We build conveyor lines for board and packaging plants, each to order for one customer.
For these lines we need a rail-guided cart that carries pallets between the ends of fixed roller conveyors.

1. Six carts a year, each with its track, each for a different hall. The first needs at least 3.4 m of travel; later tracks will be longer.
2. It carries two 1200 x 800 mm pallets at once, each up to 1,000 kg and 1.97 m tall with its pallet. They move on and off lengthwise, all on one side.
3. The conveyors stand 300 mm above the floor at 1,550 mm centres, run at 0.2 m/s and end 900 mm from the track's centreline. A walkway starts 950 mm from it on the other side.
4. It travels at 1 m/s fully loaded, and is at most 3.8 m long over everything.
5. People and hand pallet trucks (2.5 kN a wheel) cross the track. The floor stays level, with no gap over 30 mm and nothing standing at the track's ends. We may open it 45 mm deep, over 13.5 m.
6. It stops before it reaches a person (PL d, EN ISO 13849-1). Nobody can reach the load from the walkway or the ends, yet it stays visible. The cart must not travel with a pallet hanging out.
7. If controls and brake fail at full speed and load, it still stops at the track's end, on its rails.
8. Without power, two people can push it clear, loaded.
9. Supply: a 400 V four-pole conductor bar, fused at 16 A, 1,440 mm from the centreline on the conveyor side, contact face 3,580 mm above the floor. Electrics to EN 60204-1.
10. Dry, dusty halls, 5 to 35 °C. Routine service without lifting the cart off its track.
11. A 1.5 t forklift must set the cart down.
12. The maker has a general steel and machine shop, with outside foundries, moulders, heat treaters, platers and coaters, and the usual drive and control suppliers.

## Design

**Two tonnes at the edge of the deck**

Two pallets weigh 2,000 kg. I budget 1,100 kg for the cart, and calculate with 3,200 kg in all. The hardest moment is loading, when both pallets come aboard over the conveyor-side wheels. With their weight on the last roller, 793 mm from the centreline, and the rails' middles at 676 mm, each wheel on that side bears about 13.6 kN: 10.7 from the pallets and 2.9 from the cart. The pallets then tip with 2,000 x 117 mm, against 1,100 x 676 mm for the cart, a margin of 3.2.

The conveyors fix two lanes side by side. Chain strands could carry the pallets, but a pallet that arrives off line would miss them with its runners. Rollers forgive that. I take nine a lane, 88.9 mm across at 190.5 mm pitch, so at least six lie under a pallet. If only three of them carry, each shaft end takes 1.6 kN, on the chain's side 58 mm from its support: 95 N m, or 121 MPa in the 20 mm C45 shaft.

Moving 1,000 kg takes about 490 N of rolling drag (5%) and 200 N to reach speed in a second: 31 N m at the roller's radius, say 35 with chain losses. A 0.37 kW gearmotor gives 50 N m at 0.2 m/s. Short loops from roller to roller would need eight chains a lane and two rows of teeth on most rollers. One 08B chain under all nine needs one row and one tensioner. It runs on polyethylene guides that hold it up to the teeth. At the motor's peak of 75 N m it pulls 2.8 kN (75 / 0.0265 m), so an end idler bears 5.7 kN, or 9.9 kN if a pallet slides on the rollers, against its bearing's 13 kN static rating.

**Wheels that come out singly**

Travel needs 960 N to accelerate at 0.3 m/s² and about 310 N of rolling drag (1%). On 200 mm wheels that is 127 N m. A 2.2 kW motor at 15:1 gives 208 N m at 1.0 m/s.

Two gearmotors would have to stay in step, or the cart would skew. One long axle would tie both wheels together for every repair. I use one gearmotor, four short C45 journals and a bought line shaft across the front pair. The driven journals are 438 mm long, an easy turning job. The gearmotor hangs on its journal by a hollow shaft, and a torque arm holds it. With the line shaft, the arm's bolt and the brake's release rod out, it slides off while the wheels stay.

Each journal runs in two sealed pillow blocks under a 19 mm pad on the side beam, so the wheel's load presses them onto their seats. That load stands 104 mm inside the beam's face: 13.6 kN x 104 mm is 1.4 kN m, or 90 MPa across the pad's 260 mm root. The side beam, 127 x 63.5 x 5 mm tube, sees 4.9 kN at each bearer's end while both pallets enter, hence 1.9 kN m at mid-length and about 34 MPa.

**Stopping in 45 mm of floor**

The rails are 31.75 mm high on 6.35 mm anchors, so the track is 38.1 mm deep. The wheel flanges run in a 23 mm groove.

A safety scanner at each end starts a 0.3 m/s² ramp, which takes 1.7 m from full speed; its protective field reaches 3.4 m. Inductive switches look down at steel flags beside the rails. Steel means go, so a blind or broken switch slows or stops the cart. Where the end flag stops, the brake alone must do the work: 20 N m x 15 gives 3,000 N at the treads, or 0.94 m/s². With 0.2 s of delay that takes 0.73 m, and 2.19 m is free before the end stops.

The end stops must absorb 3,200 x 1² / 2 = 1.6 kJ without rising above the floor. A hydraulic buffer of that energy is too thick. A steel spring stores some 1.5 J/cm³, so 800 J a side needs 530 cm³ of wire: five 30 mm coils side by side, each to be guided, and they would throw the cart back with nearly all of that energy. A polyurethane strip of 80 x 20 x 500 mm has 800 cm³ and needs to store only 1 J/cm³. One lies beyond each rail's end, in a steel case under a flush lid. Horns under the cart run in the grooves and push a steel ram against it. I estimate 12 kN a side at about 146 mm of a possible 165 mm stroke, or 14 kN at 158 mm if the motor still pulls with its rated torque. A first pad has to be tried in a press.

**Cage, mast and cabinet**

The cage is welded in one with the base, from 63.5 mm square tube. Clear sheet would soon dust over, so mesh closes both ends and the walkway side. A pallet against its stop stands only some 60 mm behind it, and openings of 27 mm would ask for 120 mm by EN ISO 13857. Mine are 8 mm; up to 10 mm, 25 mm are enough. Under the panels a gap of 28 mm would let a flat hand through, so a strip welded under each leaves 7 mm. A light barrier along the open edge blocks travel while a pallet hangs out.

The cabinet cannot lie under a deck 290 mm high that already holds drives and trays. It stands upright on a mast at the front corner of the open side. The mast's arm reaches 665 mm out and carries the collector in slots that give 15 mm up or down.

**Building six a year**

At this number no piece earns a mould or a die. Tube and bar are sawn, plate and sheet laser-cut and folded, round pieces turned. Welding moves things, so skirts, bearers and mast flanges have wide holes or slots, and the lanes' holes are drilled in the welded frame. Threads in thin tube are rivet nuts, set after painting. Wheel treads and idler rims are induction-hardened.

Bought are the gearmotors, bearings, line shaft, chains, mesh, scanners, collector and all switchgear. The supply comes down the mast to the isolator. Most outgoing cables loop back into the mast, pass through the corner post, and run on in a power tray or a signal tray.

The frame is welded, drilled and painted. Wheels, gearmotor and line shaft go in, then the two lanes, built on a bench and brought in from the open side. Mast, cabinet, cables, covers and skirts follow. For service the centre cover comes off over chains, tensioners and lane motors. With a deck plate off as well, a long key reaches the tensioners' clamping screws through the cross members.

**Against the brief**

- Travel: met, 3.8 m. Longer tracks get more 6 m lengths between the run-outs.
- Load: met. The opening is 2,086 mm above the rollers; payload is 1,000 kg a lane.
- Conveyors and walkway: met. Rollers at 300 mm, lanes at 1,549 mm centres, sides 848 mm from the centreline over the screw heads.
- Speeds: met by calculation, 1.0 and 0.2 m/s.
- Length: met, 3.41 m from cabinet lock to rear scanner guard.
- Floor: met. 38.1 mm deep, 12.23 m long with end stops, gaps of 23 mm. The weakest cover, a buffer lid's lip, sees about 180 MPa of its steel's 235 if it takes a whole wheel. The distance laser that the cart's reflectors are for is not included; it must hang on a wall, not stand at the track's end.
- Protection of people: scanners and safety controller are rated PL d; the complete functions are to be validated. The light barrier meets the overhang. Keeping people off the load is met through and under the panels: the mesh asks for 25 mm at most and the 7 mm gaps for 20 mm, and the load is some 60 mm away. It shows less clearly, as the mesh is 64% open. Round the open side's corner posts the need is missed: from the ends an arm reaches a pallet some 470 mm away. Fences beside the conveyors must keep people from those corners, and have to be worked out for each hall.
- Failed controls and brake: missed so far. With the motor still pulling, the peak is about 8.1 m/s² ((2 x 14 - 2.1) kN / 3,200 kg). Pallets may slide into the mesh, and with one lane loaded some wheels may go light. Longer pads must soften the stop, for which the floor leaves 0.63 m at each end ((13.5 - 12.23) / 2). Their length, for the motor's peak torque of 310 N m instead of the rated 208, and end panels that hold a sliding pallet, have to be worked out and then tested, also with one lane loaded.
- Pushing by hand: missed so far. It takes some 310 N plus the gearbox's drag. The release knob sits 184 mm above the floor and must be held, so one of the two people is badly placed to push. The release must get a handle at pushing height, which still lets the brake close when let go. Its linkage, which has to pass the cables under the cabinet, has to be worked out, and the push then tested.
- Supply: met. The collector's brushes stand 1,440 mm from the centreline and 3,581 mm above the floor, before the slots are set. 3.8 kW draws about 9 A through the inverters, 14 A at the peak, behind the 16 A fuse. Compliance with EN 60204-1 is to be verified on the first cart.
- Heat and dust: to be tested. With 200 W of losses, the 55 m³/h filter fan holds the cabinet about 11 K above the hall.
- Service: met for routine work. The wheel bearings are sealed, and so are the rollers' 6204-2RS bearings, since open ones would take in the halls' dust; the chains need oil, from above. Changing a wheel does mean jacking the cart up.
- Lifting: missed for the whole cart, by my estimate. The budget is 1,100 kg, my tally of pieces nearer 1,200 kg. From the side, the cart's middle lies some 850 mm from the forks' face. A 1.5 t truck, rated at 500 mm and with its axle some 400 mm behind that face, carries only about 1.1 t there (1.5 x 900 / 1,250). Whole, it takes a larger truck. So it is set down with its lanes out, and they go in afterwards: without them, some 260 kg (18 rollers of 10 kg, four bearers of 14, two motors of 13), it weighs about 940 kg, or 985 kg with a hook and chains. The deck, load stops, light barrier, release rod and walkway panels rest on the lanes or bar their way, so they wait too, and make it lighter still. The buyer has yet to agree to a cart set down in parts. The forks reach in through the open side with the hook under them. The chains hold four swivel rings, supplied with the cart and rated at 1 t each, in M16 threads in the bearing pads. If only two carry, at 45 degrees, each bears 6.5 kN and bends its pad with 4.6 kN x 196 mm, or 0.9 kN m, less than a wheel's 1.4. Beside the wheel's window one strip of the pad, 66 mm wide, may carry that pull alone: 4.6 kN x 123 mm is 0.57 kN m, or some 140 MPa, against the steel's 235. The truck's load chart must still confirm the weight, with the new end panels weighed in.

One weakness stays: only the front axle brakes. With just the rear lane loaded it bears an estimated 7.7 kN, and full braking asks a friction of 0.39, so the wheels may skid. At a friction of 0.10 the stop takes about 1.7 m, still inside the 2.19 m.

The model that follows doesn't have the longer pads, the new end panels, the brake handle, the lifting rings or the fences. I will not release the cart without them.

design.py (build123d, millimetres) builds the pieces and their assembly, and ends with product, the parts list, where each made piece names the folder of its shop programs. Its other words: bodies: what moves as one, the first standing still; joins: how the copies of a body hold; joints: a tree, each at 0 in the pose drawn; lifts_off: kept on by its weight, or free to be pulled out; loose: taken away before the rest moves; stops: copies that meet at the end of a range; couples: gears, screws, belts and cables; followers: pushed along until they touch; springs: their two ends; cables: drawn only; order: each copy with the way it comes from, and how far; show: about six seconds of the product at work; stands: false if it is held, hung or bolted down; mounted: what a wall, door or bench holds; carries: the load of its use; yearly: how many are made in a year; spec: the ratings, loads, sizes and flows of such a product; drives: what moves each axis; tools: tool points with their payload. Part 1 of 5:

FILE: design.py
"""Rail-guided pallet transfer car with a caged two-lane roller deck.

The car runs along y with its cabinet at the front (-y); loads enter from the open side (+x).
Heights are measured from the rail tops, which lie level with the hall's floor.
"""
import math

from build123d import *


# ---------------------------------------------------------------- sizes
RIGHT, LEFT, BACK, FORE, UP, DOWN = (1, 0, 0), (-1, 0, 0), (0, 1, 0), (0, -1, 0), (0, 0, 1), (0, 0, -1)
SIDES = (-1, 1)  # aisle side, open side; or front, rear
CORNERS = [(side, end) for end in SIDES for side in SIDES]
CLEAR = {4: 4.5, 5: 5.5, 6: 6.6, 8: 9, 10: 11, 12: 13}  # clearance holes
WIDE = {5: 7, 6: 8, 8: 10, 10: 12, 12: 15}  # holes that take up a weldment's scatter
WASHER = {6: (6.4, 17, 3), 8: (8.4, 16, 1.6), 10: (10.5, 20, 2), 12: (13, 24, 2.5), 16: (17, 30, 3)}  # ISO 7089; the M6 is the thick DIN 7349, which bridges wide holes
COUNTERSINK = {6: 13.44}  # ISO 10642
NUT_HOLE, NUT_L = {4: 6, 5: 7, 6: 9, 10: 13}, {4: 9, 5: 10, 6: 12, 10: 17}  # rivet nuts in thin walls

# Sheet: thickness, and inside bend radius
THIN, SKIN, TREAD, HEAVY = 1.52, 1.9, 3.04, 4.76
BEND_R = {THIN: 1.6, SKIN: 2, TREAD: 3.2, HEAVY: 5}

# Body
WIDTH, LENGTH, HEIGHT = 1690, 2800, 2450
FRAME_X, FRAME_Y = WIDTH / 2 - SKIN, LENGTH / 2 - SKIN
POST = 63.5
POST_TUBE = dict(type="box", w=POST, h=POST, wall=3.2, r=5)
POST_X, POST_Y, POST_TOP = FRAME_X - POST / 2, FRAME_Y - POST / 2, HEIGHT - POST
INNER_X, INNER_Y = FRAME_X - POST, FRAME_Y - POST
BAY = INNER_Y - POST / 2  # between a corner post and the middle post
BAY_Y = (INNER_Y + POST / 2) / 2
VENT = 6
SKIRT_LOW, SKIRT_TOP, SKIRT_SEAM = 25, 268, 0.5
SKIRT_EDGE, SKIRT_ROWS = 16, (45, 142.5, 240)
SILL_SCREW_Z, SILL_SCREW_Y = 255, (350, 700, 1050)
HEM_SCREW_Z, HEM_SCREW_X = 58, (-205, 205, 655)
FRONT_SKIRT_END = 708
END_SILL = dict(type="rect", w=POST, h=9.525)
SIDE_SILL = dict(type="box", w=25.4, h=38.1, wall=3.2, r=4)
SILL_X, SILL_Z = FRAME_X - SIDE_SILL["w"] / 2, SKIRT_TOP - SIDE_SILL["h"] / 2
REFLECTOR_X, REFLECTOR_SIZE = -253, (98, 4, 205)

# Track: one length of a longer line, and at each end a run-out on which the brake alone stops the loaded car short of the buffers
TRACK, TRAVEL, RUN_OUT, TRACK_Y = 6000, 1900, 2400, -150
RAIL_BAR = dict(type="rect", w=50.8, h=31.75)  # section
GROOVE_ANGLE = dict(type="angle", w=31.75, h=31.75, wall=3.2)
GAUGE, GROOVE = 1302, 23
ANCHOR, ANCHOR_X, ANCHOR_HOLES, ANCHOR_PITCH = (190, 60, 6.35), 650, 150, 1200
TRACK_FROM, TRACK_TO = TRACK_Y - TRACK // 2 - RUN_OUT, TRACK_Y + TRACK // 2 + RUN_OUT
ANCHOR_Y = [TRACK_FROM + ANCHOR[1] / 2, *range(TRACK_FROM + ANCHOR_PITCH, TRACK_TO, ANCHOR_PITCH), TRACK_TO - ANCHOR[1] / 2]  # one lies under each joint
RAIL_TOP = RAIL_BAR["h"] + ANCHOR[2]
FLAG_BAR, FLAG_SINK = dict(type="rect", w=88.9, h=6.35), 3  # flags lie beside the rails, under the floor's topping
SLOW_RUN = 1750  # the ramp from 1 to 0.2 m/s takes 1700 of it, with its delay
END_FLAG_L, SLOW_FLAG_L = 2 * TRAVEL, 2 * (TRAVEL - SLOW_RUN)  # the car slows down where the slow flag ends, and stops where the end flag does

# End stops: a buffer lies in the floor beyond each rail's end, and a horn under the car meets it in the groove; its sizes run outward from the rail's end
GROOVE_X = (GAUGE - GROOVE) / 2
BUFFER_BASE, BUFFER_RAM, BUFFER_PAD = dict(type="rect", w=190.5, h=ANCHOR[2]), dict(type="rect", w=114.3, h=23.812), dict(type="rect", w=80, h=20)
BUFFER_W, BUFFER_WALL, BUFFER_FRAME_T, BUFFER_LID_T = 168, 25, 25.4, 6.35
BUFFER_STROKE, BUFFER_RAM_L, BUFFER_PAD_L, BUFFER_PRELOAD = 165, 170, 500, 4
RAM_ROOM, PAD_ROOM = 118, 102  # widths in the frame; the step between them ends the stroke
RAM_BACK = BUFFER_WALL + BUFFER_RAM_L
PAD_BACK = RAM_BACK + BUFFER_PAD_L - BUFFER_PRELOAD
BUFFER_L = PAD_BACK + BUFFER_WALL
BUFFER_SCREWS = [(x, side * 70) for x in (40, BUFFER_L / 2, BUFFER_L - 40) for side in SIDES]
BUFFER_THREAD_L, BUFFER_CORE, BUFFER_DRILLED = 12, 5, 16
HORN_T, HORN_DEPTH, HORN_TOP, HORN_FOOT, HORN_HEEL, HORN_TOE = 12.7, 24, 140, 50, 70, 45

# Running gear: each wheel has a short one-piece journal in two pillow blocks
WHEELBASE, WHEEL_D, FLANGE_D, FLANGE_T, TREAD_W, FLANGE_PLAY = 1900, 200, 224, 14, 52, 2
AXLE_Y, AXLE_Z = WHEELBASE / 2, WHEEL_D / 2
HUB_X, HUB_D, HUB_L = 624, 90, 88.4  # the wheel's shoulder, from which journals and wheels are measured
FLANGE_AT = GAUGE / 2 - FLANGE_PLAY - HUB_X
WHEEL_BORE, WHEEL_SEAT, BLOCK_SEAT, GEAR_BORE, GEAR_SEAT, GEAR_L, GEAR_PLAY = 50, 50.07, 49.98, 35, 34.98, 160, 0.5
JOURNAL_END, IDLE_END, COLLAR_D, COLLAR_L, GEAR_AT, CLAMP_L = 146, -62, 62, 8, -82, 50
CLAMP_AT = GEAR_AT - GEAR_L
WHEEL_KEY = dict(w=14, h=9, length=70, at=44, floor=19.5, roof=28.8)  # DIN 6885 A
GEAR_KEY = dict(w=10, h=8, length=100, at=GEAR_AT - GEAR_L / 2, floor=12.5, roof=20.8)  # DIN 6885 A
CLAMP_KEY = {**GEAR_KEY, "length": 40, "at": CLAMP_AT - CLAMP_L / 2}
LINE_TUBE_D, LINE_TUBE_BORE, CLAMP_D, CLAMP_HUB_L, CLAMP_SLIT, CLAMP_SCREWS, CLAMP_SCREW_SEAT, CLAMP_THREAD_L = 60, 54, 82, 100, 1, 58, 12, 21
LINE_SHAFT_END, CLAMP_X = HUB_X + CLAMP_AT, HUB_X + CLAMP_KEY["at"]
BLOCK_X, BLOCK_H, BLOCK_BOLTS, BLOCK_FOOT, BLOCK_RING = 745, 57.2, 159, 21, 51.6  # UCP210
INNER_HUB_X = HUB_X + HUB_L - COLLAR_L  # the inner pillow block mirrors the outer one, about wheel and collar
BLOCKS_X = (BLOCK_X, HUB_X + INNER_HUB_X - BLOCK_X)
RING_D, RING_SCREW, RING_SCREW_AT, RING_SCREW_WAYS = 62.5, 10, HUB_L + 6.5, [Vector(RIGHT).rotate(Axis.Z, angle) for angle in (120, 240)]
GEARBOX_X, GEARBOX_W, GEARBOX_PCD, MOTOR_RISE = HUB_X + GEAR_KEY["at"], 120, 110, 8
ARM_T, ARM_REACH, ARM_RING, ARM_BORE, ARM_EYE = 9.53, 340, 144, 86, 50
ARM_X, ARM_PIN_Y = GEARBOX_X - GEARBOX_W / 2 - ARM_T / 2, -AXLE_Y - ARM_REACH
BUSH_D, BUSH_L, LUG_T, LUG_H, LUG_HOLE = 25, 20, 7.94, 50, 10.3
ENCODER_BORE, ENCODER_SEAT, ENCODER_STUB_END = 15, 14.98, -104  # an idle journal carries the wheel encoder
ENCODER_D, ENCODER_L, ENCODER_PLUG, ENCODER_COLLAR, ENCODER_SCREW_AT = 58, 42, 14, (32, 9), -71
TETHER_T, TETHER_THREAD_L, TETHER_CORE, TETHER_DRILLED = 1, 10, 4.2, 14
SWEEP_Y, SWEEP_T, SWEEP_GAP, SWEEP_LIFT, SWEEP_SCREWS, SWEEP_SCREW_Z = 1083, 6.35, 5, 2, (645, 690), 85

# Base frame
BEAM_TUBE = dict(type="box", w=POST, h=127, wall=5, r=8)
BEAM_TOP = AXLE_Z + BLOCK_H
BEAM_LOW, BEAM_Z = BEAM_TOP - BEAM_TUBE["h"], BEAM_TOP - BEAM_TUBE["h"] / 2
CROSS_TUBE = dict(type="box", w=POST, h=88.9, wall=5, r=7)
CROSS_Y, CROSS_Z = 370, BEAM_TOP - CROSS_TUBE["h"] / 2
CROSS_FACE = POST / 2 - CROSS_Y  # where the sensor box and the return runners sit
PAD_X, PAD_L, PAD_T, PAD_ROOT_L, PAD_TAPER_X = (548, 830), 340, 19.05, 260, (730, 770)
PAD_WINDOW_X, PAD_WINDOW_L, LIFT_HOLES = (630, 706), 208, 274
TRAY_W, TRAY_SIDE, TRAY_DROP, POWER_TRAY_X, SIGNAL_TRAY_X = 76, 20, 30, -10, 125
TRAY_EAR, TRAY_EAR_W, TRAY_EAR_SCREWS, TRAY_TAB, TRAY_TAB_SCREW = 60, 40, 102, 36, 24
TRAY_X, TRAY_LOW = (POWER_TRAY_X, SIGNAL_TRAY_X), BEAM_TOP - CROSS_TUBE["h"] - TRAY_DROP
HUB_BOX_X, HUB_BOX_Z, HUB_BOX_SCREWS, HUB_BOX_T, PORT_PITCH = 410, 98, 164, 25, 20
SWITCH, SWITCH_Y, SWITCH_Z, SWITCH_SCREW_Z, SWITCH_SET = 40, 700, (9, 127), (77, 107), 6  # its face is 12 +- 3 above the flag, within its assured 16
SWITCH_GUARD_X, SWITCH_GUARD_Z, SWITCH_GUARDS = (-50, 12), (4, 76), 96
EARTH_X, STUD_FLANGE, STUD_L, EARTH_LUG_T, EARTH_LUG_L = 600, 1.5, 13.5, 1.5, 24
TETHER_AT, TETHER_SCREW_Z = PAD_X[0] - HUB_X, BEAM_TOP + PAD_T / 2

# Hand release of the travel brake: a knob beside the mast pulls the brake's lever by a rod under the front lane
RELEASE_BAR, RELEASE_X, RELEASE_Z, RELEASE_STROKE, RELEASE_PLAY, RELEASE_HOLE = dict(type="rect", w=9.525, h=9.525), 735, 184, 25, 4, 24
RELEASE_TAB_W, RELEASE_TAB_HOLE, RELEASE_TAB_Y, RELEASE_END = 24, 10.5, (-1388, -390), -350
RELEASE_PIN, RELEASE_THREAD_L, RELEASE_CORE, RELEASE_DRILLED = (3, 30), 13, 4.2, 17
KNOB_NECK, KNOB_HEAD, KNOB_STUD_L = (14, 25), (32, 14), 10
LEVER_Y, LEVER_D, LEVER_EYE, LEVER_PIVOT, LEVER_SWING = 400, 8, (20, 34, 10), (10, 60), 5
LEVER_REACH = Vector(RELEASE_X - GEARBOX_X, 0, RELEASE_Z - AXLE_Z - MOTOR_RISE)
RELEASE_PINS_Y = (LEVER_Y - AXLE_Y + LEVER_EYE[2] / 2 + RELEASE_PLAY + RELEASE_PIN[0] / 2, RELEASE_TAB_Y[1] + HEAVY + RELEASE_STROKE + RELEASE_PIN[0] / 2)

# Roller deck; across a lane, sizes run outward from the inner bearer
ROLLER_TOP, ROLLER_D, ROLLER_PITCH, ROLLERS, LAST_ROLLER_X = 300, 88.9, 190.5, 9, 793
ROLLER_TUBE = dict(type="tube", d=ROLLER_D, wall=3.2)
ROLLER_Z = ROLLER_TOP - ROLLER_D / 2
ROLLER_X = [LAST_ROLLER_X - k * ROLLER_PITCH for k in reversed(range(ROLLERS))]
GAP_X = [x + ROLLER_PITCH / 2 for x in ROLLER_X[:-1]]
LANE_IN, LANE_OUT = 290, 1228
SPAN = LANE_OUT - LANE_IN
ROLLER_FROM, ROLLER_TO, BOSS_LIP = 39, 930, 3
BOSS_SEAT, BOSS_L, BOSS_BORE, WELD_GROOVE = 81.8, 27, 40, 2  # the spigot has play for the tube's scatter
SOCKET_D, SOCKET_L, SPIGOT_D, SPIGOT_L, SPROCKET_FLANGE, NECK_D, NECK_BORE = 50, 12, 50.06, 11.5, 3, 38, 27
ROLLER_BEARING = dict(bore=20, ring=28.6, d=47, w=14, inner_w=14)  # 6204
IDLER_BEARING = dict(bore=12, ring=23, d=32, w=14, inner_w=15)  # NATV12-X-PP
SEAT_GRIP = 0.02  # N7 seats for outer rings that turn
DRIVE_BEARING_AT, PLAIN_BEARING_AT, END_FLOAT = ROLLER_FROM + SOCKET_L, ROLLER_TO - SOCKET_L - ROLLER_BEARING["w"], 1
SUPPORT_WASHER, SUPPORT_AT, RING_PLAY = (20, 28, 2), DRIVE_BEARING_AT + ROLLER_BEARING["w"], 0.2  # DIN 988 SS, between the drive bearing and the shaft's shoulder
SHAFT_BAR, SHAFT_SEAT, SHAFT_SEAT_L, SHAFT_THREAD_L = dict(type="round", d=20.637), 19.98, SUPPORT_AT + SUPPORT_WASHER[2], 26  # the inner rings slide on their seats
SHAFT_CORE, SHAFT_DRILLED, RING_RELIEF = 10.2, 31, 2
SPACER_D, SPACER_BORE, AXIS_HOLE = 25.4, 20.5, 12.3
DECK = 290
BEARER_TOP = DECK - TREAD
BEARER_X, BEARER_FOOT, BEARER_HEAD, BEARER_BOLT_X, BEARER_BOLT_Y, BEARER_SLOT, DRIVER_HOLE = (-815, 832), 55, 104, 797, 38, 19, 26
TAB_W, TAB_L, TAB_ROOT = 76, 65, 273
COVER_X, COVER_Y, COVER_LIP, COVER_SCREW_Y = (-819, WIDTH / 2), 325, 20, 310
COVER_SCREW_X = [GAP_X[k] for k in (0, 2, 5, 7)]
RIB_ANGLE, RIB_L = GROOVE_ANGLE, 550
PLATE_W, PLATE_Y, PLATE_SCREW_Y = 110, (COVER_Y + 1, 1264), (340, 1251)
PLATE_TUCK, PLATE_FLANGE, TONGUE_W, TONGUE_L = 120, 30, 90, 40
SLOT_W, SLOT_Y = 32, (720, 1195)
EYE_X, EYE_SCREWS, EYE_Z, EYE_LENS, EYE_PLUG = (GAP_X[0], GAP_X[-1]), 44, 215, 105, 77
TAPE_W, TAPE_T, TAPE_Y, SHORT_TAPE_END, COVER_TAPE_L = 50, 0.8, (348, 1215), 700, 600
STOP_X, STOP_TOP, STOP_Y, STOP_L, STOP_SCREWS = (-840, -775), 345, 776, 896, (-330, 0, 330)
STOP_BAR, STOP_BOLT_X, STOP_THREAD_L, STOP_CORE, STOP_DRILLED = dict(type="rect", w=38.1, h=19.05), -806, 15, 6.8, 19
STOP_POST_X = SIDE_SILL["w"] + STOP_BAR["w"] / 2 - FRAME_X
NIP_GUARD_Z = (BEAM_TOP - 1.7, SKIRT_TOP)  # it stands on the side beam's round corner
BARRIER_Z, BARRIER_LEAD_Z, BARRIER_FOOT, BARRIER_LENS = 335, 350, 6, (20, -16)
BARRIER_MIRROR, BARRIER_MIRROR_X = (40, 7, 60), 8  # from the post's middle
BARRIER_SCREWS = {-1: [(-12, -32), (-12, 32)], 1: [(BARRIER_MIRROR_X + 15 * k, -25 * k) for k in SIDES]}  # the sensor's at the front, its mirror's at the rear

# Chain drive, 08B-1
LINK, LINK_ROLLER, LINK_INSIDE, LINK_H, LINK_T = 12.7, 8.51, 7.75, 11.8, 1.6
TEETH, TOOTH_W, TOOTH_TIP_D, TOOTH_SEAT_R, TAPER_L, TAPER_SIDE = 13, 7, 58, 4.4, 3, 0.8
PITCH_R = LINK / 2 / math.sin(math.pi / TEETH)
CHAIN_AT, CHAIN_Z = 21, ROLLER_Z - PITCH_R
IDLERS = [(-751, CHAIN_Z - PITCH_R), (803, CHAIN_Z - PITCH_R)]
DRIVE, TENSIONER, TAKE_UP = (-705, 92), (-631, 106.5), (-6, 30)  # the slot takes up two links of wear
CHAIN_WHEELS = [(IDLERS[0], 1), (DRIVE, 1), (TENSIONER, -1), (IDLERS[1], 1)]  # centre, and the way the chain goes round
IDLER_RIM, IDLER_HUB, IDLER_LIP, IDLER_LIP_BORE = 44.5, 40, 2, 28
IDLER_SPACER_D, IDLER_SPACER_BORE, LAND_D, LAND_L = 34, 12.2, 22, 3
IDLER_PAD_X, IDLER_PAD_H = (-64, 27), 68
SLIDER_BAR, SLIDER_X, DRAW_SCREW = dict(type="rect", w=31.75, h=31.75), (-12, 24), (14, -24)
DRIVE_PLATE_X, DRIVE_PLATE_Z, DRIVE_PLATE_T, DRIVE_PLATE_NOTCH = (-757, -595), (40, 194), 7.94, (-728, 160)
MOTOR_FLANGE, MOTOR_PCD, MOTOR_PILOT = 120, 100, 80  # IEC 60072 FT100
MOTOR_BACK, MOTOR_SHAFT, SPROCKET_L, SET_SCREW_AT = 102, 20, 24, 16
MOTOR_KEY = dict(w=6, roof=12.8)  # DIN 6885 A
KEYHOLE_D, KEYHOLE_Z, MOTOR_KEYHOLE_D = 48, 120, 13  # a hexagon key reaches the tensioner and the gearmotor's screws through the cross member
GUIDE = dict(length=506, ridge_at=CHAIN_AT, w=29.8, sleeve=30, h=22, screws=(-150, 150), drop=13)
RUNNER = dict(length=400, ridge_at=-CROSS_FACE - LANE_IN - CHAIN_AT, w=34.8, sleeve=35, h=30, screws=(-150, 150), drop=19)
GUIDE_GAP, GUIDE_RIDGE, GUIDE_TOP = 2, 2.5, CHAIN_Z - LINK_ROLLER / 2 - 0.5
GUIDE_X = [(IDLERS[0][0] + IDLERS[1][0]) / 2 + k * (GUIDE["length"] + GUIDE_GAP) for k in (-1, 0, 1)]
SCOOP_R, SCOOP_AT = IDLER_RIM / 2 + 1, (IDLERS[1][0] - GUIDE_X[-1], IDLERS[1][1] - GUIDE_TOP)  # the guide's ends reach over the idlers, to the end rollers
LEDGE_BAR, LEDGE_X = dict(type="rect", w=31.75, h=6.35), (-723, 775)
RUNNERS_AT = [(0, 141.2), (420, 153.8)]  # middle and top, under the rising return run
SLEEVE_BORE, SLEEVE_D, SLEEVE_HOLE = 5.3, 8, 8.1  # steel sleeves take the screws' pull off the plastic
GUIDE_SCREWS = [(x + along, GUIDE_TOP - GUIDE["drop"]) for x in GUIDE_X for along in GUIDE["screws"]]

# Mesh panels
PANEL_LOW, PANEL_H, BORDER = 296, 2087, 50.8
PANEL_ANGLE = dict(type="angle", w=BORDER, h=BORDER, wall=3)
PANEL_Z = PANEL_LOW + PANEL_H / 2
PANEL_GAP, PANEL_STRIP_H = 3, 21  # the strip under a panel ends 7 above the sills, clear of the load stops
END_PANEL_W, SIDE_PANEL_W = (opening - 2 * PANEL_GAP for opening in (2 * INNER_X, BAY))
PANEL_SCREWS, PANEL_SCREW_IN, PANEL_TAB = (-900, 900), 19, 36
MESH, WIRE, MESH_MARGIN = 10, 2, 8

# Stop buttons and scanners
BUTTON_Z, BUTTON_BOX, BUTTON_DEPTH, BUTTON_SCREWS, BUTTON_FLOOR, BUTTON_STROKE = 1486, 68, 53, 23, 35, 5
BUTTON_SEAM, BUTTON_ARCH, KNOCK_OUT, KNOCK_OUT_Z, SEAM = 27, 36, 22, 16, 0.8
LEAD_HOLE, DUCT_HOLE, DUCT_Z, MAST_DUCT_Z, GROMMET_LIP = 14, 48, 210, 212, 2
GROMMET_LIPS = {LEAD_HOLE: (19, 16), DUCT_HOLE: (52, 52)}  # outside and inside the wall
SCANNER_PLATE = (286, 7.94, 202)
SCANNER_Y, SCANNER_GLAND = FRAME_Y + SCANNER_PLATE[1], (50, 212)
SCANNER_Z, SCANNER_SCREWS, SCANNER_EAR, PLUG_X, PLUG_Y, PLUG_H = (34, 182), [(x, z) for x in (-76, 76) for z in (75, 145)], 3, 32, -52, 18
LAMP_WINDOW, LAMP_Y, LAMP_PITCH = (62, 14), -144, 12
FOOT_X, FOOT_TOP, FOOT_SCREW_X, FOOT_SCREW_Z = (88, 131), 206, 116, (48, 178)
HOOP_D, HOOP_R, HOOP_LEG, HOOP_Z, STRUT_Y = 9.525, 95, 145, (33, 124, 160, 196), 45
NOSE_T, NOSE_DEPTH, NOSE_LIP = 9.53, 20, 8

# Mast
MAST_TUBE = dict(type="box", w=76.2, h=63.5, wall=4, r=6)
MAST_PAD_T, MAST_FLANGE_T, MAST_PLATE_X, MAST_PLATE_H = 15.88, 9.53, (732, 836), 100
MAST_BOLT_X, MAST_BOLTS, MAST_FIX_Z = 751, 56, (108, 2438)
MAST_X, MAST_Y, MAST_Z = 805, -(FRAME_Y + MAST_PAD_T + MAST_FLANGE_T + MAST_TUBE["h"] / 2), (70, 3220)
MAST_LEFT, MAST_FRONT = MAST_X - MAST_TUBE["w"] / 2, MAST_Y - MAST_TUBE["h"] / 2
OVAL_Z, OVAL_STEP, OVAL_HOLES = 894, 14, 6
ELBOW_Z, ELBOW_SCREWS, ELBOW_HOLE, ELBOW_OUT = 2800, [(-22, -28), (22, 28)], 25, 38
BOOM_TUBE = dict(type="box", w=MAST_TUBE["h"], h=50.8, wall=3.2, r=5)
BOOM_X, BOOM_TOP = (910, 1510), 3360
BOOM_LOW = BOOM_TOP - BOOM_TUBE["h"]
GUSSET_LOW, GUSSET_END = 3060, 1060
RADIO_X, RADIO, RADIO_SCREWS = 1200, (200, 110, 170), 224
CAP_HEAD, CAP_PLUG, RADIO_LEAD = 4, 14, (15, 8)  # the tubes' caps, and the grommet in the mast's
FORK_X, FORK, FORK_SCREWS, FORK_PIN_Z = 1440, (120, 160, 110), 70, 75

# Cabinet; its own sizes run from the middle of its lower rear edge
CABINET_W, CABINET_H, CABINET_D = 600, 800, 250
CABINET = (445, -1480, 1080)
DOOR_D, DOOR_GAP, DOOR_INSET, RETURN, GASKET_W, GASKET_SQUEEZE = 12, 4, 5, 25, 15, 2
SHELL_D = CABINET_D - DOOR_D - DOOR_GAP
SHELF = 38.1
SHELF_TUBE = dict(type="box", w=SHELF, h=SHELF, wall=3.2, r=4)
FLOOR_SCREWS = [(x * (CABINET_W - SHELF) / 2, y) for x in SIDES for y in (-40, -180)]
FLOOR_HOLE, BACK_FRAME_H = 10, CABINET_H - 8  # room for the scatter of the welded shelf, and under the hanger
HANGER_W, HANGER_H, HANGER_SCREW_Z, HANGER_SLOT = 40, 66, 44, 19
HANGER_SCREW, HANGER_ARM, HANGER_ARM_SLOT = (274, -20), 32, 16
HINGE_OUT, HINGE_ARM, HINGE_Z, HINGE_L = 7, 20, (130, 670), 30
HINGE = (CABINET_W / 2 + HINGE_OUT, 8 - SHELL_D)
PIN_D, PIN_END, CLIP_PLAY, CLIP_GROOVE_W, CLIP = 6, 3, 0.3, 0.74, (5, 11, 0.7)  # a DIN 6799 clip keeps the door on each pin
DOOR_SWING = round(180 + math.degrees(math.asin(HINGE_OUT / HINGE_ARM)), 1)  # until the sockets' arms lie on the cabinet's side
LOCK, LOCK_HOLE, LOCK_CAM = (-242, 398), 22.5, 45
ISOLATOR, ISOLATOR_SCREWS, ISOLATOR_HOLE, ISOLATOR_SQUARE = (-178, 468), 44, 12, 5
FAN, OUTLET, FAN_CUT = (-145, 92), (-120, 690), 125
GRILLE_W, GRILLE_H, GRILLE_ARCH = 150, 176, 10
GLAND_PLATE_X, GLAND_PLATE_Y, GLAND_PLATE_RIM = (-145, 258), (-208, -38), 20
GLAND_PLATE_SCREWS = [(x, y) for x in (GLAND_PLATE_X[0] + 10, GLAND_PLATE_X[1] - 10) for y in (GLAND_PLATE_Y[0] + 10, GLAND_PLATE_Y[1] - 10)]
GLANDS = [*[(-112 + 20 * k, -95 - 36 * (k % 2)) for k in range(17)], (-62, -167)]
FEED_GLAND, RADIO_GLAND, MAST_EARTH_GLAND = 5, 8, 16
POWER_GLANDS = GLANDS[1:8:2]  # M20, for the feed and the three motor cables
SIGNAL_GLANDS = [gland for gland in GLANDS if gland not in POWER_GLANDS]  # M16
HORN = (212, -166)
PLATE_EARTH, SHELL_EARTH, STRAP_Z, STRAP_X = (125, -172), (-185, 225), 420, 215  # earth studs

# Switchgear
BACK_PLATE, STANDOFF = (540, 2.66, 740), 16
BACK_PLATE_SCREWS = [(x * 255, CABINET_H / 2 + z * 355) for x in SIDES for z in SIDES]
PLATE_FACE = -STANDOFF - BACK_PLATE[1]
DIN_L, DIN_H, DIN_SCREWS, DIN_Z = 430, 7.5, 400, (700, 540, 130)  # TS 35 x 7.5
TRUNK_X, TRUNK, TRUNK_SCREWS, TRUNK_PITCH = 247, (40, 60, 680), 600, 20
DIN_UNITS = {  # width, height, depth, rail, places along it
    "Main breaker": (54, 90, 70, 0, [-180]),
    "Motor breaker": (45, 90, 76, 0, [-120, -72, -24]),
    "Control breaker": (36, 90, 70, 0, [20]),
    "Brake breaker": (36, 90, 70, 0, [58]),
    "Power supply": (63, 125, 113, 0, [118]),
    "Ethernet switch": (32, 100, 80, 0, [180]),
    "Contactor": (45, 85, 95, 1, [-189, -142]),
    "Brake contactor": (45, 85, 95, 1, [-95]),
    "Brake relay": (16, 90, 70, 1, [-62, -44, -26]),
    "Safety controller": (68, 100, 115, 1, [18]),
    "PLC": (155, 100, 75, 1, [132]),
    "Circuit protector": (36, 90, 70, 2, [-188]),
    "Terminal strip": (370, 56, 60, 2, [25]),
}
INVERTER_Z, INVERTER_EAR = 335, 4
INVERTERS = {"Travel inverter": (105, 142, 158, [-150]), "Lane inverter": (72, 142, 138, [-40, 52]), "Braking resistor": (60, 142, 60, [160])}

# Load
PALLET, PALLET_AT, PALLET_OUT = (1200, 800, 155), (-85, 774), 600
PALLET_IN = STOP_X[1] + PALLET[0] // 2 - PALLET_AT[0]  # against the load stop
CARTON, CARTON_WALL, CARTON_AT = (985, 760, 1810), 4, (-42, 770)


# ---------------------------------------------------------------- features
def on(point, normal, x_dir=None):
    """A place whose z axis is normal."""
    return Location(Plane(point, x_dir=x_dir, z_dir=normal))


def block(x, y, z, mode=Mode.ADD):
    """A box between three pairs of coordinates."""
    with Locations((sum(x) / 2, sum(y) / 2, sum(z) / 2)):
        Box(abs(x[1] - x[0]), abs(y[1] - y[0]), abs(z[1] - z[0]), mode=mode)


def about(size, middle=0):
    return middle - size / 2, middle + size / 2


def rod(d, start, way, length, mode=Mode.ADD):
    with Locations(on(start, way)):
        Cylinder(d / 2, length, align=(Align.CENTER, Align.CENTER, Align.MIN), mode=mode)


def holes(d, depth, face, points):
    """Holes into the face that looks that way."""
    with Locations(*[on(p, face) for p in points]):
        Cylinder(d / 2, depth, align=(Align.CENTER, Align.CENTER, Align.MAX), mode=Mode.SUBTRACT)


def lathe(profile, mode=Mode.ADD):
    """A body of revolution about z, from its (radius, z) outline."""
    with BuildSketch(Plane.XZ) as half:
        Polygon(*profile, align=None)
    revolve(half.sketch, Axis.Z, mode=mode)


def rounded(w, h, r, at=(0, 0)):
    with BuildSketch() as outline:
        with Locations(at):
            RectangleRounded(w, h, r)
    return outline.sketch


def slots(length, d, points=((0, 0),), angle=90):
    """Along y, or at that angle to x; a length of d makes them round."""
    with BuildSketch() as outline:
        with Locations(*points):
            SlotOverall(length, d, rotation=angle) if length > d else Circle(d / 2)
    return outline.sketch


def section_of(stock):
    with BuildSketch() as section:
        if stock["type"] == "box":
            RectangleRounded(stock["w"], stock["h"], stock["r"])
            RectangleRounded(stock["w"] - 2 * stock["wall"], stock["h"] - 2 * stock["wall"], stock["r"] - stock["wall"], mode=Mode.SUBTRACT)
        elif stock["type"] == "angle":
            Rectangle(stock["w"], stock["wall"], align=Align.MIN)
            Rectangle(stock["wall"], stock["h"], align=Align.MIN)
        elif stock["type"] == "rect":
            Rectangle(stock["w"], stock["h"])
        else:
            Circle(stock["d"] / 2)
            if "wall" in stock:
                Circle(stock["d"] / 2 - stock["wall"], mode=Mode.SUBTRACT)
    return section.sketch


def sawn(stock, plane, ends, mitres=(0, 0)):
    """A length of stock, square to plane, with its ends cut at the mitres."""
    spare = 100 if any(mitres) else 0
    extrude(plane.offset(ends[0] - spare) * section_of(stock), ends[1] - ends[0] + 2 * spare, dir=plane.z_dir)
    for end, mitre, keep in zip(ends, mitres, (Keep.TOP, Keep.BOTTOM)) if spare else ():
        split(bisect_by=Plane(plane.z_dir * end, z_dir=plane.z_dir - plane.x_dir * math.tan(math.radians(mitre))), keep=keep)


def folded(middle, t, plane, ends):
    """Sheet that is bent along the line of its middle, and runs square to plane."""
    with BuildSketch() as section:
        with BuildLine():
            FilletPolyline(*middle, radius=BEND_R[t] + t / 2)
        trace(line_width=t)
    extrude(plane.offset(ends[0]) * section.sketch, ends[1] - ends[0], dir=plane.z_dir)


# ---------------------------------------------------------------- standard parts
def hexagon(across, z, height, mode=Mode.ADD):
    with BuildSketch(Plane.XY.offset(z)) as outline:
        RegularPolygon(across / 2, 6, major_radius=False)
    extrude(outline.sketch, height, mode=mode)


def shank(d, length):
    return [(d / 2, 0), (d / 2, 0.6 - length), (d / 2 - 0.6, -length), (0, -length)]


def make_cap_screw(d, length):
    """ISO 4762."""
    head, key = {4: (7, 3), 5: (8.5, 4), 6: (10, 5), 8: (13, 6), 10: (16, 8), 12: (18, 10)}[d]
    with BuildPart() as screw:
        lathe([(0, d), (head / 2 - d / 10, d), (head / 2, 0.9 * d), (head / 2, 0), *shank(d, length)])
        hexagon(key, 0.45 * d, d, Mode.SUBTRACT)
    return screw.part


def make_button_screw(d, length):
    """ISO 7380."""
    head, key = {4: (7.6, 2.5), 5: (9.5, 3), 6: (10.5, 4), 8: (14, 5)}[d]
    with BuildPart() as screw:
        lathe([(0, 0.55 * d), (0.62 * key, 0.55 * d), (0.45 * head, 0.25 * d), (head / 2, 0.08 * d), (head / 2, 0), *shank(d, length)])
        hexagon(key, 0.22 * d, d, Mode.SUBTRACT)
    return screw.part


def make_countersunk_screw(d, length):
    """ISO 10642; the top of its head is z = 0."""
    head, key = COUNTERSINK[d], {6: 4}[d]
    with BuildPart() as screw:
        lathe([(0, 0), (head / 2, 0), (d / 2, (d - head) / 2), *shank(d, length)[1:]])
        hexagon(key, -0.44 * d, d, Mode.SUBTRACT)
    return screw.part


def make_hex_bolt(d, length):
    """ISO 4017."""
    across, height = {8: (13, 5.3), 10: (16, 6.4), 12: (18, 7.5), 16: (24, 10)}[d]
    with BuildPart() as bolt:
        lathe([(0, 0.6), (across / 2 - 0.2, 0.6), (across / 2 - 0.2, 0), *shank(d, length)])
        hexagon(across, 0.6, height - 0.6)
    return bolt.part


def make_lock_nut(d):
    """ISO 7040."""
    across, height, top = {6: (10, 5.2, 7), 10: (16, 8.4, 11.4)}[d]
    with BuildPart() as nut:
        hexagon(across, 0, height)
        rod(0.9 * across, (0, 0, height), UP, top - height)
        holes(d, top, DOWN, [(0, 0, 0)])
    return nut.part


def make_ring(bore, d, length):
    """A washer, a standoff or a plain sleeve."""
    with BuildPart() as ring:
        rod(d, (0, 0, 0), UP, length)
        holes(bore, length, DOWN, [(0, 0, 0)])
    return ring.part


def make_washer(d):
    return make_ring(*WASHER[d])


def make_rivet_nut(d):
    """Its face is z = 0, flush with the wall."""
    with BuildPart() as nut:
        rod(NUT_HOLE[d], (0, 0, 0), DOWN, NUT_L[d])  # without the bulge that setting raises behind the wall
        holes(d, NUT_L[d], UP, [(0, 0, 0)])
    return nut.part


def make_grommet(d, wall, row=(0,)):
    """Its outer lip lies on the wall, whose face is z = 0. It lines one hole, or a row of them along y."""
    (outer, inner), bore, stretch = GROMMET_LIPS[d], d - 5, row[-1] - row[0]
    with BuildPart() as grommet:
        extrude(slots(d, d, [(0, y) for y in row]), wall, dir=DOWN)
        for across, z in ((outer, 0), (inner, -wall - GROMMET_LIP)):
            extrude(Plane.XY.offset(z) * slots(across + stretch, across), GROMMET_LIP)
        extrude(slots(bore + stretch, bore), wall + GROMMET_LIP, both=True, mode=Mode.SUBTRACT)
    return grommet.part


def make_set_screw(d, length):
    """ISO 4026."""
    with BuildPart() as screw:
        lathe([(0, 0), *shank(d, length)])
        hexagon(d / 2, -0.39 * d, d, Mode.SUBTRACT)
    return screw.part


def make_spring_pin(d, length):
    """ISO 8752, as it sits in its drilled hole."""
    with BuildPart() as pin:
        rod(d + 0.04, (0, 0, 0), UP, length)
        chamfer(pin.edges().filter_by(GeomType.CIRCLE), 0.3)
        holes(0.6 * d, length, DOWN, [(0, 0, 0)])
        block((0, d), about(0.3), (0, length), Mode.SUBTRACT)
    return pin.part


def make_inner_ring(bearing):
    return make_ring(bearing["bore"], bearing["ring"], bearing["inner_w"])


def make_outer_ring(bearing):
    return make_ring(bearing["ring"] + 0.6, bearing["d"], bearing["w"])


def make_key(key):
    with BuildPart() as bar:
        with BuildSketch(Plane.YZ.offset(key["floor"])):
            with Locations((0, key["at"])):
                SlotOverall(key["length"], key["w"], rotation=90)
        extrude(amount=key["h"])
    return bar.part


def make_hinge_clip():
    """DIN 6799; it opens toward -x."""
    with BuildPart() as clip:
        add(make_ring(*CLIP))
        with BuildSketch():
            Polygon((0, 0), (-1.4, 2.05), (-6, 3.5), (-6, -3.5), (-1.4, -2.05), align=None)
        extrude(amount=CLIP[2], dir=UP, mode=Mode.SUBTRACT)
    return clip.part


def make_gland():
    """M16 x 1.5, for cables to 10 mm."""
    with BuildPart() as gland:
        lathe([(0, -8), (8, -8), (8, 0), (7.6, 0), (7.6, 5.5), (10.6, 5.5), (10.6, 19), (7.6, 25), (0, 25)])
        hexagon(19, 0, 3.5)
        holes(10.3, 33, UP, [(0, 0, 25)])
    return gland.part


def make_power_gland():
    """M20 x 1.5, for cables to 13 mm."""
    with BuildPart() as gland:
        lathe([(0, -8), (10, -8), (10, 0), (9.6, 0), (9.6, 6), (13, 6), (13, 21), (9.6, 28), (0, 28)])
        hexagon(24, 0, 4)
        holes(13.3, 36, UP, [(0, 0, 28)])
    return gland.part


# ---------------------------------------------------------------- track
def make_rail(length):
    with BuildPart() as rail:
        sawn(RAIL_BAR, Plane.YZ, about(length))
    return rail.part


def make_groove_angle(length):
    """Holds the concrete back from the wheel flange's groove."""
    with BuildPart() as angle:
        sawn(GROOVE_ANGLE, Plane.YZ, about(length))
    return angle.part


def make_rail_anchor():
    with BuildPart() as anchor:
        extrude(rounded(ANCHOR[0], ANCHOR[1], 5), ANCHOR[2])
        holes(CLEAR[12], ANCHOR[2], DOWN, [(x, 0, 0) for x in about(ANCHOR_HOLES)])
    return anchor.part


def make_flag(length):
    """A track switch sees it from above, and lets the car run only while it does."""
    with BuildPart() as flag:
        sawn(FLAG_BAR, Plane.YZ, about(length))
    return flag.part


def make_buffer_base():
    with BuildPart() as base:
        sawn(BUFFER_BASE, Plane.YZ, (0, BUFFER_L))
    return base.part


def make_buffer_frame():
    """Its top is z = 0. The groove runs in at its mouth; the ram slides in the wide room, and the pad swells into the narrow one."""
    rooms = ((0, BUFFER_WALL, GROOVE), (BUFFER_WALL, RAM_BACK + BUFFER_STROKE, RAM_ROOM), (RAM_BACK, PAD_BACK, PAD_ROOM))
    with BuildPart() as frame:
        extrude(rounded(BUFFER_L, BUFFER_W, 5, (BUFFER_L / 2, 0)), -BUFFER_FRAME_T)
        for start, end, width in rooms:
            block((start, end), about(width), (-BUFFER_FRAME_T, 0), Mode.SUBTRACT)
        for d, depth in ((6, BUFFER_THREAD_L), (BUFFER_CORE, BUFFER_DRILLED)):
            holes(d, depth, UP, [(x, y, 0) for x, y in BUFFER_SCREWS])
    return frame.part


def make_buffer_ram():
    """Spreads the horn's blow over the pad. At rest it shuts the lid's slot against dirt."""
    with BuildPart() as ram:
        sawn(BUFFER_RAM, Plane.YZ, (BUFFER_WALL, RAM_BACK))
    return ram.part


def make_buffer_pad():
    """A polyurethane spring of 90 Shore A, squeezed along its length between greased walls. Drawn at its free length: it presses the ram home."""
    with BuildPart() as pad:
        sawn(BUFFER_PAD, Plane.YZ, (PAD_BACK - BUFFER_PAD_L, PAD_BACK))
    return pad.part


def make_buffer_lid():
    """Its top, z = 0, is level with the floor, and its slot carries the groove on."""
    with BuildPart() as lid:
        extrude(rounded(BUFFER_L, BUFFER_W, 5, (BUFFER_L / 2, 0)), -BUFFER_LID_T)
        extrude(rounded(2 * RAM_BACK, GROOVE, 4), -BUFFER_LID_T, mode=Mode.SUBTRACT)
        chamfer(lid.edges().group_by(Axis.Z)[-1], 0.3)
        with Locations(*BUFFER_SCREWS):
            CounterSinkHole(CLEAR[6] / 2, COUNTERSINK[6] / 2, counter_sink_angle=90)
    return lid.part


# ---------------------------------------------------------------- welded frame and cage
def make_corner_post(side, end):
    """Stands on the z axis. The one at the front of the open side leads the cables from the mast into the base."""
    wall, half, inset = POST_TUBE["wall"], POST / 2, POST / 2 + SKIN - SKIRT_EDGE
    with BuildPart() as post:
        sawn(POST_TUBE, Plane.XY, (BEAM_LOW, POST_TOP))
        holes(NUT_HOLE[5], wall, (side, 0, 0), [(side * half, end * inset, z) for z in SKIRT_ROWS])
        if side > 0:
            holes(NUT_HOLE[4], wall, (0, -end, 0), [(x, -end * half, BARRIER_Z + z) for x, z in BARRIER_SCREWS[end]])
        if (side, end) == (1, -1):
            holes(DUCT_HOLE, wall, FORE, [(0, -half, DUCT_Z)])
            holes(DUCT_HOLE, wall, LEFT, [(-half, 0, DUCT_Z)])
            holes(LEAD_HOLE, wall, BACK, [(0, half, BARRIER_LEAD_Z)])
        else:
            holes(NUT_HOLE[5], wall, (0, end, 0), [(side * inset, end * half, z) for z in SKIRT_ROWS])
            holes(NUT_HOLE[4], wall, (0, end, 0), [(-end * k * BUTTON_SCREWS, end * half, BUTTON_Z + k * BUTTON_SCREWS) for k in SIDES])
            holes(LEAD_HOLE, wall, (0, end, 0), [(0, end * half, BUTTON_Z)])
            holes(LEAD_HOLE, wall, (-side, 0, 0), [(-side * half, 0, DUCT_Z)])
    return post.part


def make_middle_post():
    with BuildPart() as post:
        sawn(POST_TUBE, Plane.XY, (BEAM_TOP, POST_TOP))
        holes(NUT_HOLE[5], POST_TUBE["wall"], LEFT, [(-POST / 2, y * SKIRT_EDGE, SKIRT_ROWS[-1]) for y in SIDES])
    return post.part


def make_stub_post():
    """Carries the skirts' seam on the open side."""
    with BuildPart() as post:
        sawn(POST_TUBE, Plane.XY, (BEAM_TOP, SKIRT_TOP))
        holes(NUT_HOLE[5], POST_TUBE["wall"], RIGHT, [(POST / 2, y * SKIRT_EDGE, SKIRT_ROWS[-1]) for y in SIDES])
    return post.part

def make_stop_post():
    """Leads a pallet's knock from the load stop into the side beam."""
    bolt = [(STOP_BOLT_X - STOP_POST_X, 0, SKIRT_TOP)]
    with BuildPart() as post:
        sawn(STOP_BAR, Plane.XY, (BEAM_TOP, SKIRT_TOP))
        holes(8, STOP_THREAD_L, UP, bolt)
        holes(STOP_CORE, STOP_DRILLED, UP, bolt)
    return post.part


MITRED = (45, -45)  # both ends, with the short side toward +w


def make_top_rail(half):
    with BuildPart() as rail:
        sawn(POST_TUBE, Plane.YZ, (-half, half), MITRED)
        holes(VENT, POST_TUBE["wall"], DOWN, [(x * (half - 2 * POST), 0, -POST / 2) for x in SIDES])
    return rail.part


def make_side_beam():
    """Lies along x, with its outer face toward -y."""
    bolts = [end * y for end in SIDES for y in (LANE_IN - BEARER_BOLT_Y, LANE_OUT + BEARER_BOLT_Y)]
    with BuildPart() as beam:
        sawn(BEAM_TUBE, Plane.YZ, (-INNER_Y, INNER_Y))
        holes(5, BEAM_TUBE["wall"], FORE, [(x * SKIRT_EDGE, -POST / 2, z - BEAM_Z) for x in SIDES for z in SKIRT_ROWS[:2]])
        holes(NUT_HOLE[10], BEAM_TUBE["wall"], UP, [(x, POST_X - BEARER_BOLT_X, BEAM_TOP - BEAM_Z) for x in bolts])
        holes(5, BEAM_TUBE["wall"], BACK, [(x * SWITCH_Y, POST / 2, z - BEAM_Z) for x in SIDES for z in SWITCH_SCREW_Z])
    return beam.part


def make_end_beam():
    with BuildPart() as beam:
        sawn(BEAM_TUBE, Plane.YZ, (-INNER_X, INNER_X))
        holes(5, BEAM_TUBE["wall"], FORE, [(x, -POST / 2, HEM_SCREW_Z - BEAM_Z) for x in HEM_SCREW_X])
        holes(5, BEAM_TUBE["wall"], BACK, [(k * x, POST / 2, TRAY_LOW + TRAY_TAB_SCREW - BEAM_Z) for k in SIDES for x in TRAY_X])
        holes(WIDE[8], BEAM_TUBE["wall"], FORE, [(x * FOOT_SCREW_X, -POST / 2, FOOT_SCREW_Z[0] - BEAM_Z) for x in SIDES])  # room for the guard bolts' tips
    return beam.part


def make_cross_member():
    """Turned round at the rear, so that the holes for the lane's drive are at both its ends."""
    runner_screws = {(k * (x + along), top - RUNNER["drop"]) for k in SIDES for x, top in RUNNERS_AT for along in RUNNER["screws"]}
    motor_screws = [(DRIVE[0] + x, DRIVE[1] + z) for x, z in MOTOR_SCREWS if z > 0]
    with BuildPart() as member:
        sawn(CROSS_TUBE, Plane.YZ, (-INNER_X, INNER_X))
        holes(5, CROSS_TUBE["wall"], BACK, [(x, POST / 2, HUB_BOX_Z - CROSS_Z) for x in about(HUB_BOX_SCREWS, HUB_BOX_X)])
        holes(5, CROSS_TUBE["wall"], BACK, [(x, POST / 2, z - CROSS_Z) for x, z in sorted(runner_screws)])
        holes(KEYHOLE_D, POST, BACK, [(k * TENSIONER[0], POST / 2, KEYHOLE_Z - CROSS_Z) for k in SIDES])
        holes(MOTOR_KEYHOLE_D, POST, BACK, [(k * x, POST / 2, z - CROSS_Z) for k in SIDES for x, z in motor_screws])
        holes(5, CROSS_TUBE["wall"], DOWN, [(k * x, 0, -CROSS_TUBE["h"] / 2) for k in SIDES for tray in TRAY_X for x in about(TRAY_EAR_SCREWS, tray)])
    return member.part


def make_end_sill():
    with BuildPart() as sill:
        sawn(END_SILL, Plane.YZ, (-INNER_X, INNER_X))
    return sill.part


def make_side_sill(end):
    """Lies along x, with its outer face toward -y, so that x runs toward the car's front."""
    with BuildPart() as sill:
        sawn(SIDE_SILL, Plane.YZ, about(BAY))
        holes(NUT_HOLE[5], SIDE_SILL["wall"], FORE, [(end * (BAY_Y - y), -SIDE_SILL["w"] / 2, SILL_SCREW_Z - SILL_Z) for y in SILL_SCREW_Y])
    return sill.part


def make_cable_tray():
    """Half a run. It passes under the line shaft, and hangs by its ears on a cross member and by its tab on an end beam."""
    x, y, floor, ear = (TRAY_W - SKIN) / 2, SKIN / 2 - INNER_Y, SKIN / 2, TRAY_DROP - SKIN / 2
    with BuildPart() as tray:
        folded([(-x, TRAY_SIDE), (-x, floor), (x, floor), (x, TRAY_SIDE)], SKIN, Plane.XZ, (1, INNER_Y - 10))
        folded([(y, TRAY_TAB), (y, floor), (-CROSS_Y, floor)], SKIN, Plane.YZ, about(TRAY_W - 20))
        for side in SIDES:
            folded([(side * x, TRAY_SIDE), (side * x, ear), (side * TRAY_EAR, ear)], SKIN, Plane.XZ, about(TRAY_EAR_W, CROSS_Y))
        holes(WIDE[5], SKIN, UP, [(at, -CROSS_Y, TRAY_DROP) for at in about(TRAY_EAR_SCREWS)])
        holes(WIDE[5], SKIN, FORE, [(0, -INNER_Y, TRAY_TAB_SCREW)])
    return tray.part


def make_bearing_pad():
    """Lies on the side beam. The wheel stands in its window, with a pillow block on either side."""
    half = [(PAD_X[0], PAD_L / 2), (PAD_TAPER_X[0], PAD_L / 2), (PAD_TAPER_X[1], PAD_ROOT_L / 2), (PAD_X[1], PAD_ROOT_L / 2)]
    with BuildPart() as pad:
        with BuildSketch() as outline:
            Polygon(*[(x, -y) for x, y in half], *reversed(half), align=None)
            fillet(outline.vertices(), 10)
            add(rounded(PAD_WINDOW_X[1] - PAD_WINDOW_X[0], PAD_WINDOW_L, 10, (sum(PAD_WINDOW_X) / 2, 0)), mode=Mode.SUBTRACT)
        extrude(amount=PAD_T)
        holes(16, PAD_T, DOWN, [(x, y, 0) for x in BLOCKS_X for y in about(BLOCK_BOLTS)])
        holes(16, PAD_T, DOWN, [(BLOCKS_X[1], y, 0) for y in about(LIFT_HOLES)])  # for swivel lifting rings, while the lanes are out
        for d, depth in ((5, TETHER_THREAD_L), (TETHER_CORE, TETHER_DRILLED)):
            holes(d, depth, LEFT, [(PAD_X[0], 0, PAD_T / 2)])  # for the wheel encoder's tether
    return pad.part


def make_nip_guard():
    """Behind the open side's skirt, it closes the gap to the last roller to 2.6 mm."""
    with BuildPart() as guard:
        block(about(ROLLER_TO - ROLLER_FROM), (0, TREAD), NIP_GUARD_Z)
    return guard.part


def make_panel_tab():
    """Drawn flat, about the screw. It is welded to a post, behind a panel's border."""
    reach = PANEL_SCREW_IN + PANEL_GAP
    with BuildPart() as tab:
        block((reach - PANEL_TAB, reach), about(PANEL_TAB), (0, HEAVY))
        holes(WIDE[8], HEAVY, DOWN, [(0, 0, 0)])
    return tab.part


def make_sweep_bracket():
    """Drawn flat, from the side beam's inner face."""
    with BuildPart() as bracket:
        block((SWEEP_SCREWS[0] - 18 - INNER_X, 0), about(70), about(LUG_T))
        holes(8, LUG_T, UP, [(x - INNER_X, 0, LUG_T / 2) for x in SWEEP_SCREWS])
    return bracket.part


def make_switch_guard():
    """Drawn flat, from the side beam's inner face. One stands on either side of a track switch and reaches lower, to push aside what lies on the floor."""
    (inner, outer), (low, top), under_beam = SWITCH_GUARD_X, SWITCH_GUARD_Z, BEAM_LOW - 2
    with BuildPart() as guard:
        with BuildSketch():
            Polygon((inner, low), (outer, low), (outer, under_beam), (0, under_beam), (0, top), (inner, top), align=None)
        extrude(amount=LUG_T / 2, both=True)
    return guard.part


def make_buffer_horn():
    """Drawn flat: x outward from the end beam's inner face, y upward. Its foot runs in the groove, ahead of sweep and wheel."""
    with BuildPart() as horn:
        with BuildSketch():
            Polygon((-HORN_FOOT, -HORN_DEPTH), (0, -HORN_DEPTH), (0, 6), (HORN_TOE, BEAM_LOW - 12), (HORN_TOE, BEAM_LOW), (0, BEAM_LOW),
                    (0, HORN_TOP), (-15, HORN_TOP), (-HORN_HEEL, BEAM_LOW), align=None)
        extrude(amount=HORN_T / 2, both=True)
    return horn.part


def make_release_tab():
    """Drawn flat, about the release rod, which it guides."""
    with BuildPart() as tab:
        block(about(RELEASE_TAB_W), (BEAM_TOP - RELEASE_Z, RELEASE_TAB_W / 2), (0, HEAVY))
        block(about(RELEASE_TAB_HOLE), about(RELEASE_TAB_HOLE), (0, HEAVY), Mode.SUBTRACT)
    return tab.part


def make_torque_lug():
    """Drawn flat, about the pin."""
    with BuildPart() as lug:
        with BuildSketch():
            Circle(LUG_H / 2)
            Rectangle(INNER_Y + ARM_PIN_Y, LUG_H, align=(Align.MAX, Align.CENTER))
            Circle(LUG_HOLE / 2, mode=Mode.SUBTRACT)
        extrude(amount=LUG_T / 2, both=True)
    return lug.part


def make_mast_plate(t, hole):
    """The pad on the frame, or the flange on the mast; drawn flat, about its bolts."""
    with BuildPart() as plate:
        extrude(rounded(MAST_PLATE_X[1] - MAST_PLATE_X[0], MAST_PLATE_H, 8, (sum(MAST_PLATE_X) / 2 - MAST_BOLT_X, 0)), t)
        holes(hole, t, DOWN, [(0, y, 0) for y in about(MAST_BOLTS)])
    return plate.part


def make_mast_pad():
    return make_mast_plate(MAST_PAD_T, 12)


def make_mast_flange():
    return make_mast_plate(MAST_FLANGE_T, WIDE[12])


def make_scanner_plate():
    w, t, h = SCANNER_PLATE
    with BuildPart() as plate:
        block(about(w), (0, t), (SKIRT_LOW, SKIRT_LOW + h))
        holes(8, t, FORE, [(x * FOOT_SCREW_X, 0, z) for x in SIDES for z in FOOT_SCREW_Z])
        holes(5, t, FORE, [(x, 0, z) for x, z in SCANNER_SCREWS])
        holes(16, t, FORE, [(SCANNER_GLAND[0], 0, SCANNER_GLAND[1])])
    return plate.part


# ---------------------------------------------------------------- skirts
def end_skirt_screws(front):
    corners = [(x * (WIDTH / 2 - SKIRT_EDGE), z) for x in (SIDES[:1] if front else SIDES) for z in SKIRT_ROWS]
    return corners + [(x, HEM_SCREW_Z) for x in HEM_SCREW_X]


def side_skirt_screws(aisle):
    ends = [(x * (LENGTH / 4 - SKIRT_EDGE), z) for x in SIDES for z in SKIRT_ROWS]
    return ends + [(y - LENGTH / 4, SILL_SCREW_Z) for y in SILL_SCREW_Y if aisle]


def make_end_skirt(front):
    """Its outer face looks toward -y. The front one ends short of the mast."""
    with BuildPart() as skirt:
        block((-FRAME_X, FRONT_SKIRT_END if front else FRAME_X), (0, SKIN), (SKIRT_LOW, SKIRT_TOP))
        block(about(SCANNER_PLATE[0] + 4), (0, SKIN), (SKIRT_LOW, SKIRT_LOW + SCANNER_PLATE[2] + 2), Mode.SUBTRACT)
        holes(WIDE[5], SKIN, FORE, [(x, 0, z) for x, z in end_skirt_screws(front)])
    return skirt.part


def make_side_skirt(aisle):
    with BuildPart() as skirt:
        block(about(LENGTH / 2 - SKIRT_SEAM), (0, SKIN), (SKIRT_LOW, SKIRT_TOP))
        holes(WIDE[5], SKIN, FORE, [(x, 0, z) for x, z in side_skirt_screws(aisle)])
    return skirt.part


def make_reflector():
    """The target of the distance laser at the track's end."""
    w, t, h = REFLECTOR_SIZE
    with BuildPart() as reflector:
        block(about(w), (-t, 0), (-h, 0))
    return reflector.part


# ---------------------------------------------------------------- running gear
def wheel_outside():
    """From the inner face of the hub, over flange and tread, to the outer face."""
    hub, tread, flange, back, face = HUB_D / 2, WHEEL_D / 2, FLANGE_D / 2, FLANGE_AT - FLANGE_T, FLANGE_AT + TREAD_W
    return [(hub - 6, 0), (hub + 4, back), (flange - 2, back), (flange, back + 2), (flange, FLANGE_AT - 4), (flange - 4, FLANGE_AT - 1),
            (tread, FLANGE_AT), (tread, face - 2), (tread - 2, face), (hub + 4, face), (hub - 6, HUB_L)]


def make_wheel():
    bore = WHEEL_BORE / 2
    with BuildPart() as wheel:
        lathe([(bore + 1, 0), *wheel_outside(), (bore + 1, HUB_L), (bore, HUB_L - 1), (bore, 1)])
        block((0, WHEEL_KEY["roof"]), about(WHEEL_KEY["w"]), (0, HUB_L), Mode.SUBTRACT)
    return wheel.part


def journal_stub(driven):
    """The diameter, the end and the root of the stub at the inner end."""
    return (GEAR_SEAT, CLAMP_AT - CLAMP_L, GEAR_AT) if driven else (ENCODER_SEAT, ENCODER_STUB_END, IDLE_END)


def journal_outside(driven, stock=0):
    """From the outer end to the collar's rim, and from the inner end to it; stock stays on the seats' diameters."""
    stub_seat, stub_end, ring_end = journal_stub(driven)
    ring, seat, stub, collar = (BLOCK_SEAT + stock) / 2, (WHEEL_SEAT + stock) / 2, (stub_seat + stock) / 2, COLLAR_D / 2
    lead = 1 + stock / 2
    outer = [(ring - lead, JOURNAL_END), (ring, JOURNAL_END - lead), (ring, HUB_L), (seat, HUB_L - 0.5), (seat, 0), (collar - 0.5, 0), (collar, -0.5)]
    inner = [(stub - lead, stub_end), (stub, stub_end + lead), (stub, ring_end),
             (ring - lead, ring_end), (ring, ring_end + lead), (ring, -COLLAR_L), (collar - 0.5, -COLLAR_L), (collar, 0.5 - COLLAR_L)]
    return outer, inner


def make_journal(driven):
    """A driven one has a stub for the gearbox and the line shaft, an idle one for the wheel encoder."""
    outer, inner = journal_outside(driven)
    with BuildPart() as journal:
        lathe([(0, JOURNAL_END), *outer, *reversed(inner), (0, inner[0][1])])
        for key in (WHEEL_KEY, GEAR_KEY, CLAMP_KEY) if driven else (WHEEL_KEY,):
            add(make_key(key), mode=Mode.SUBTRACT)
    return journal.part
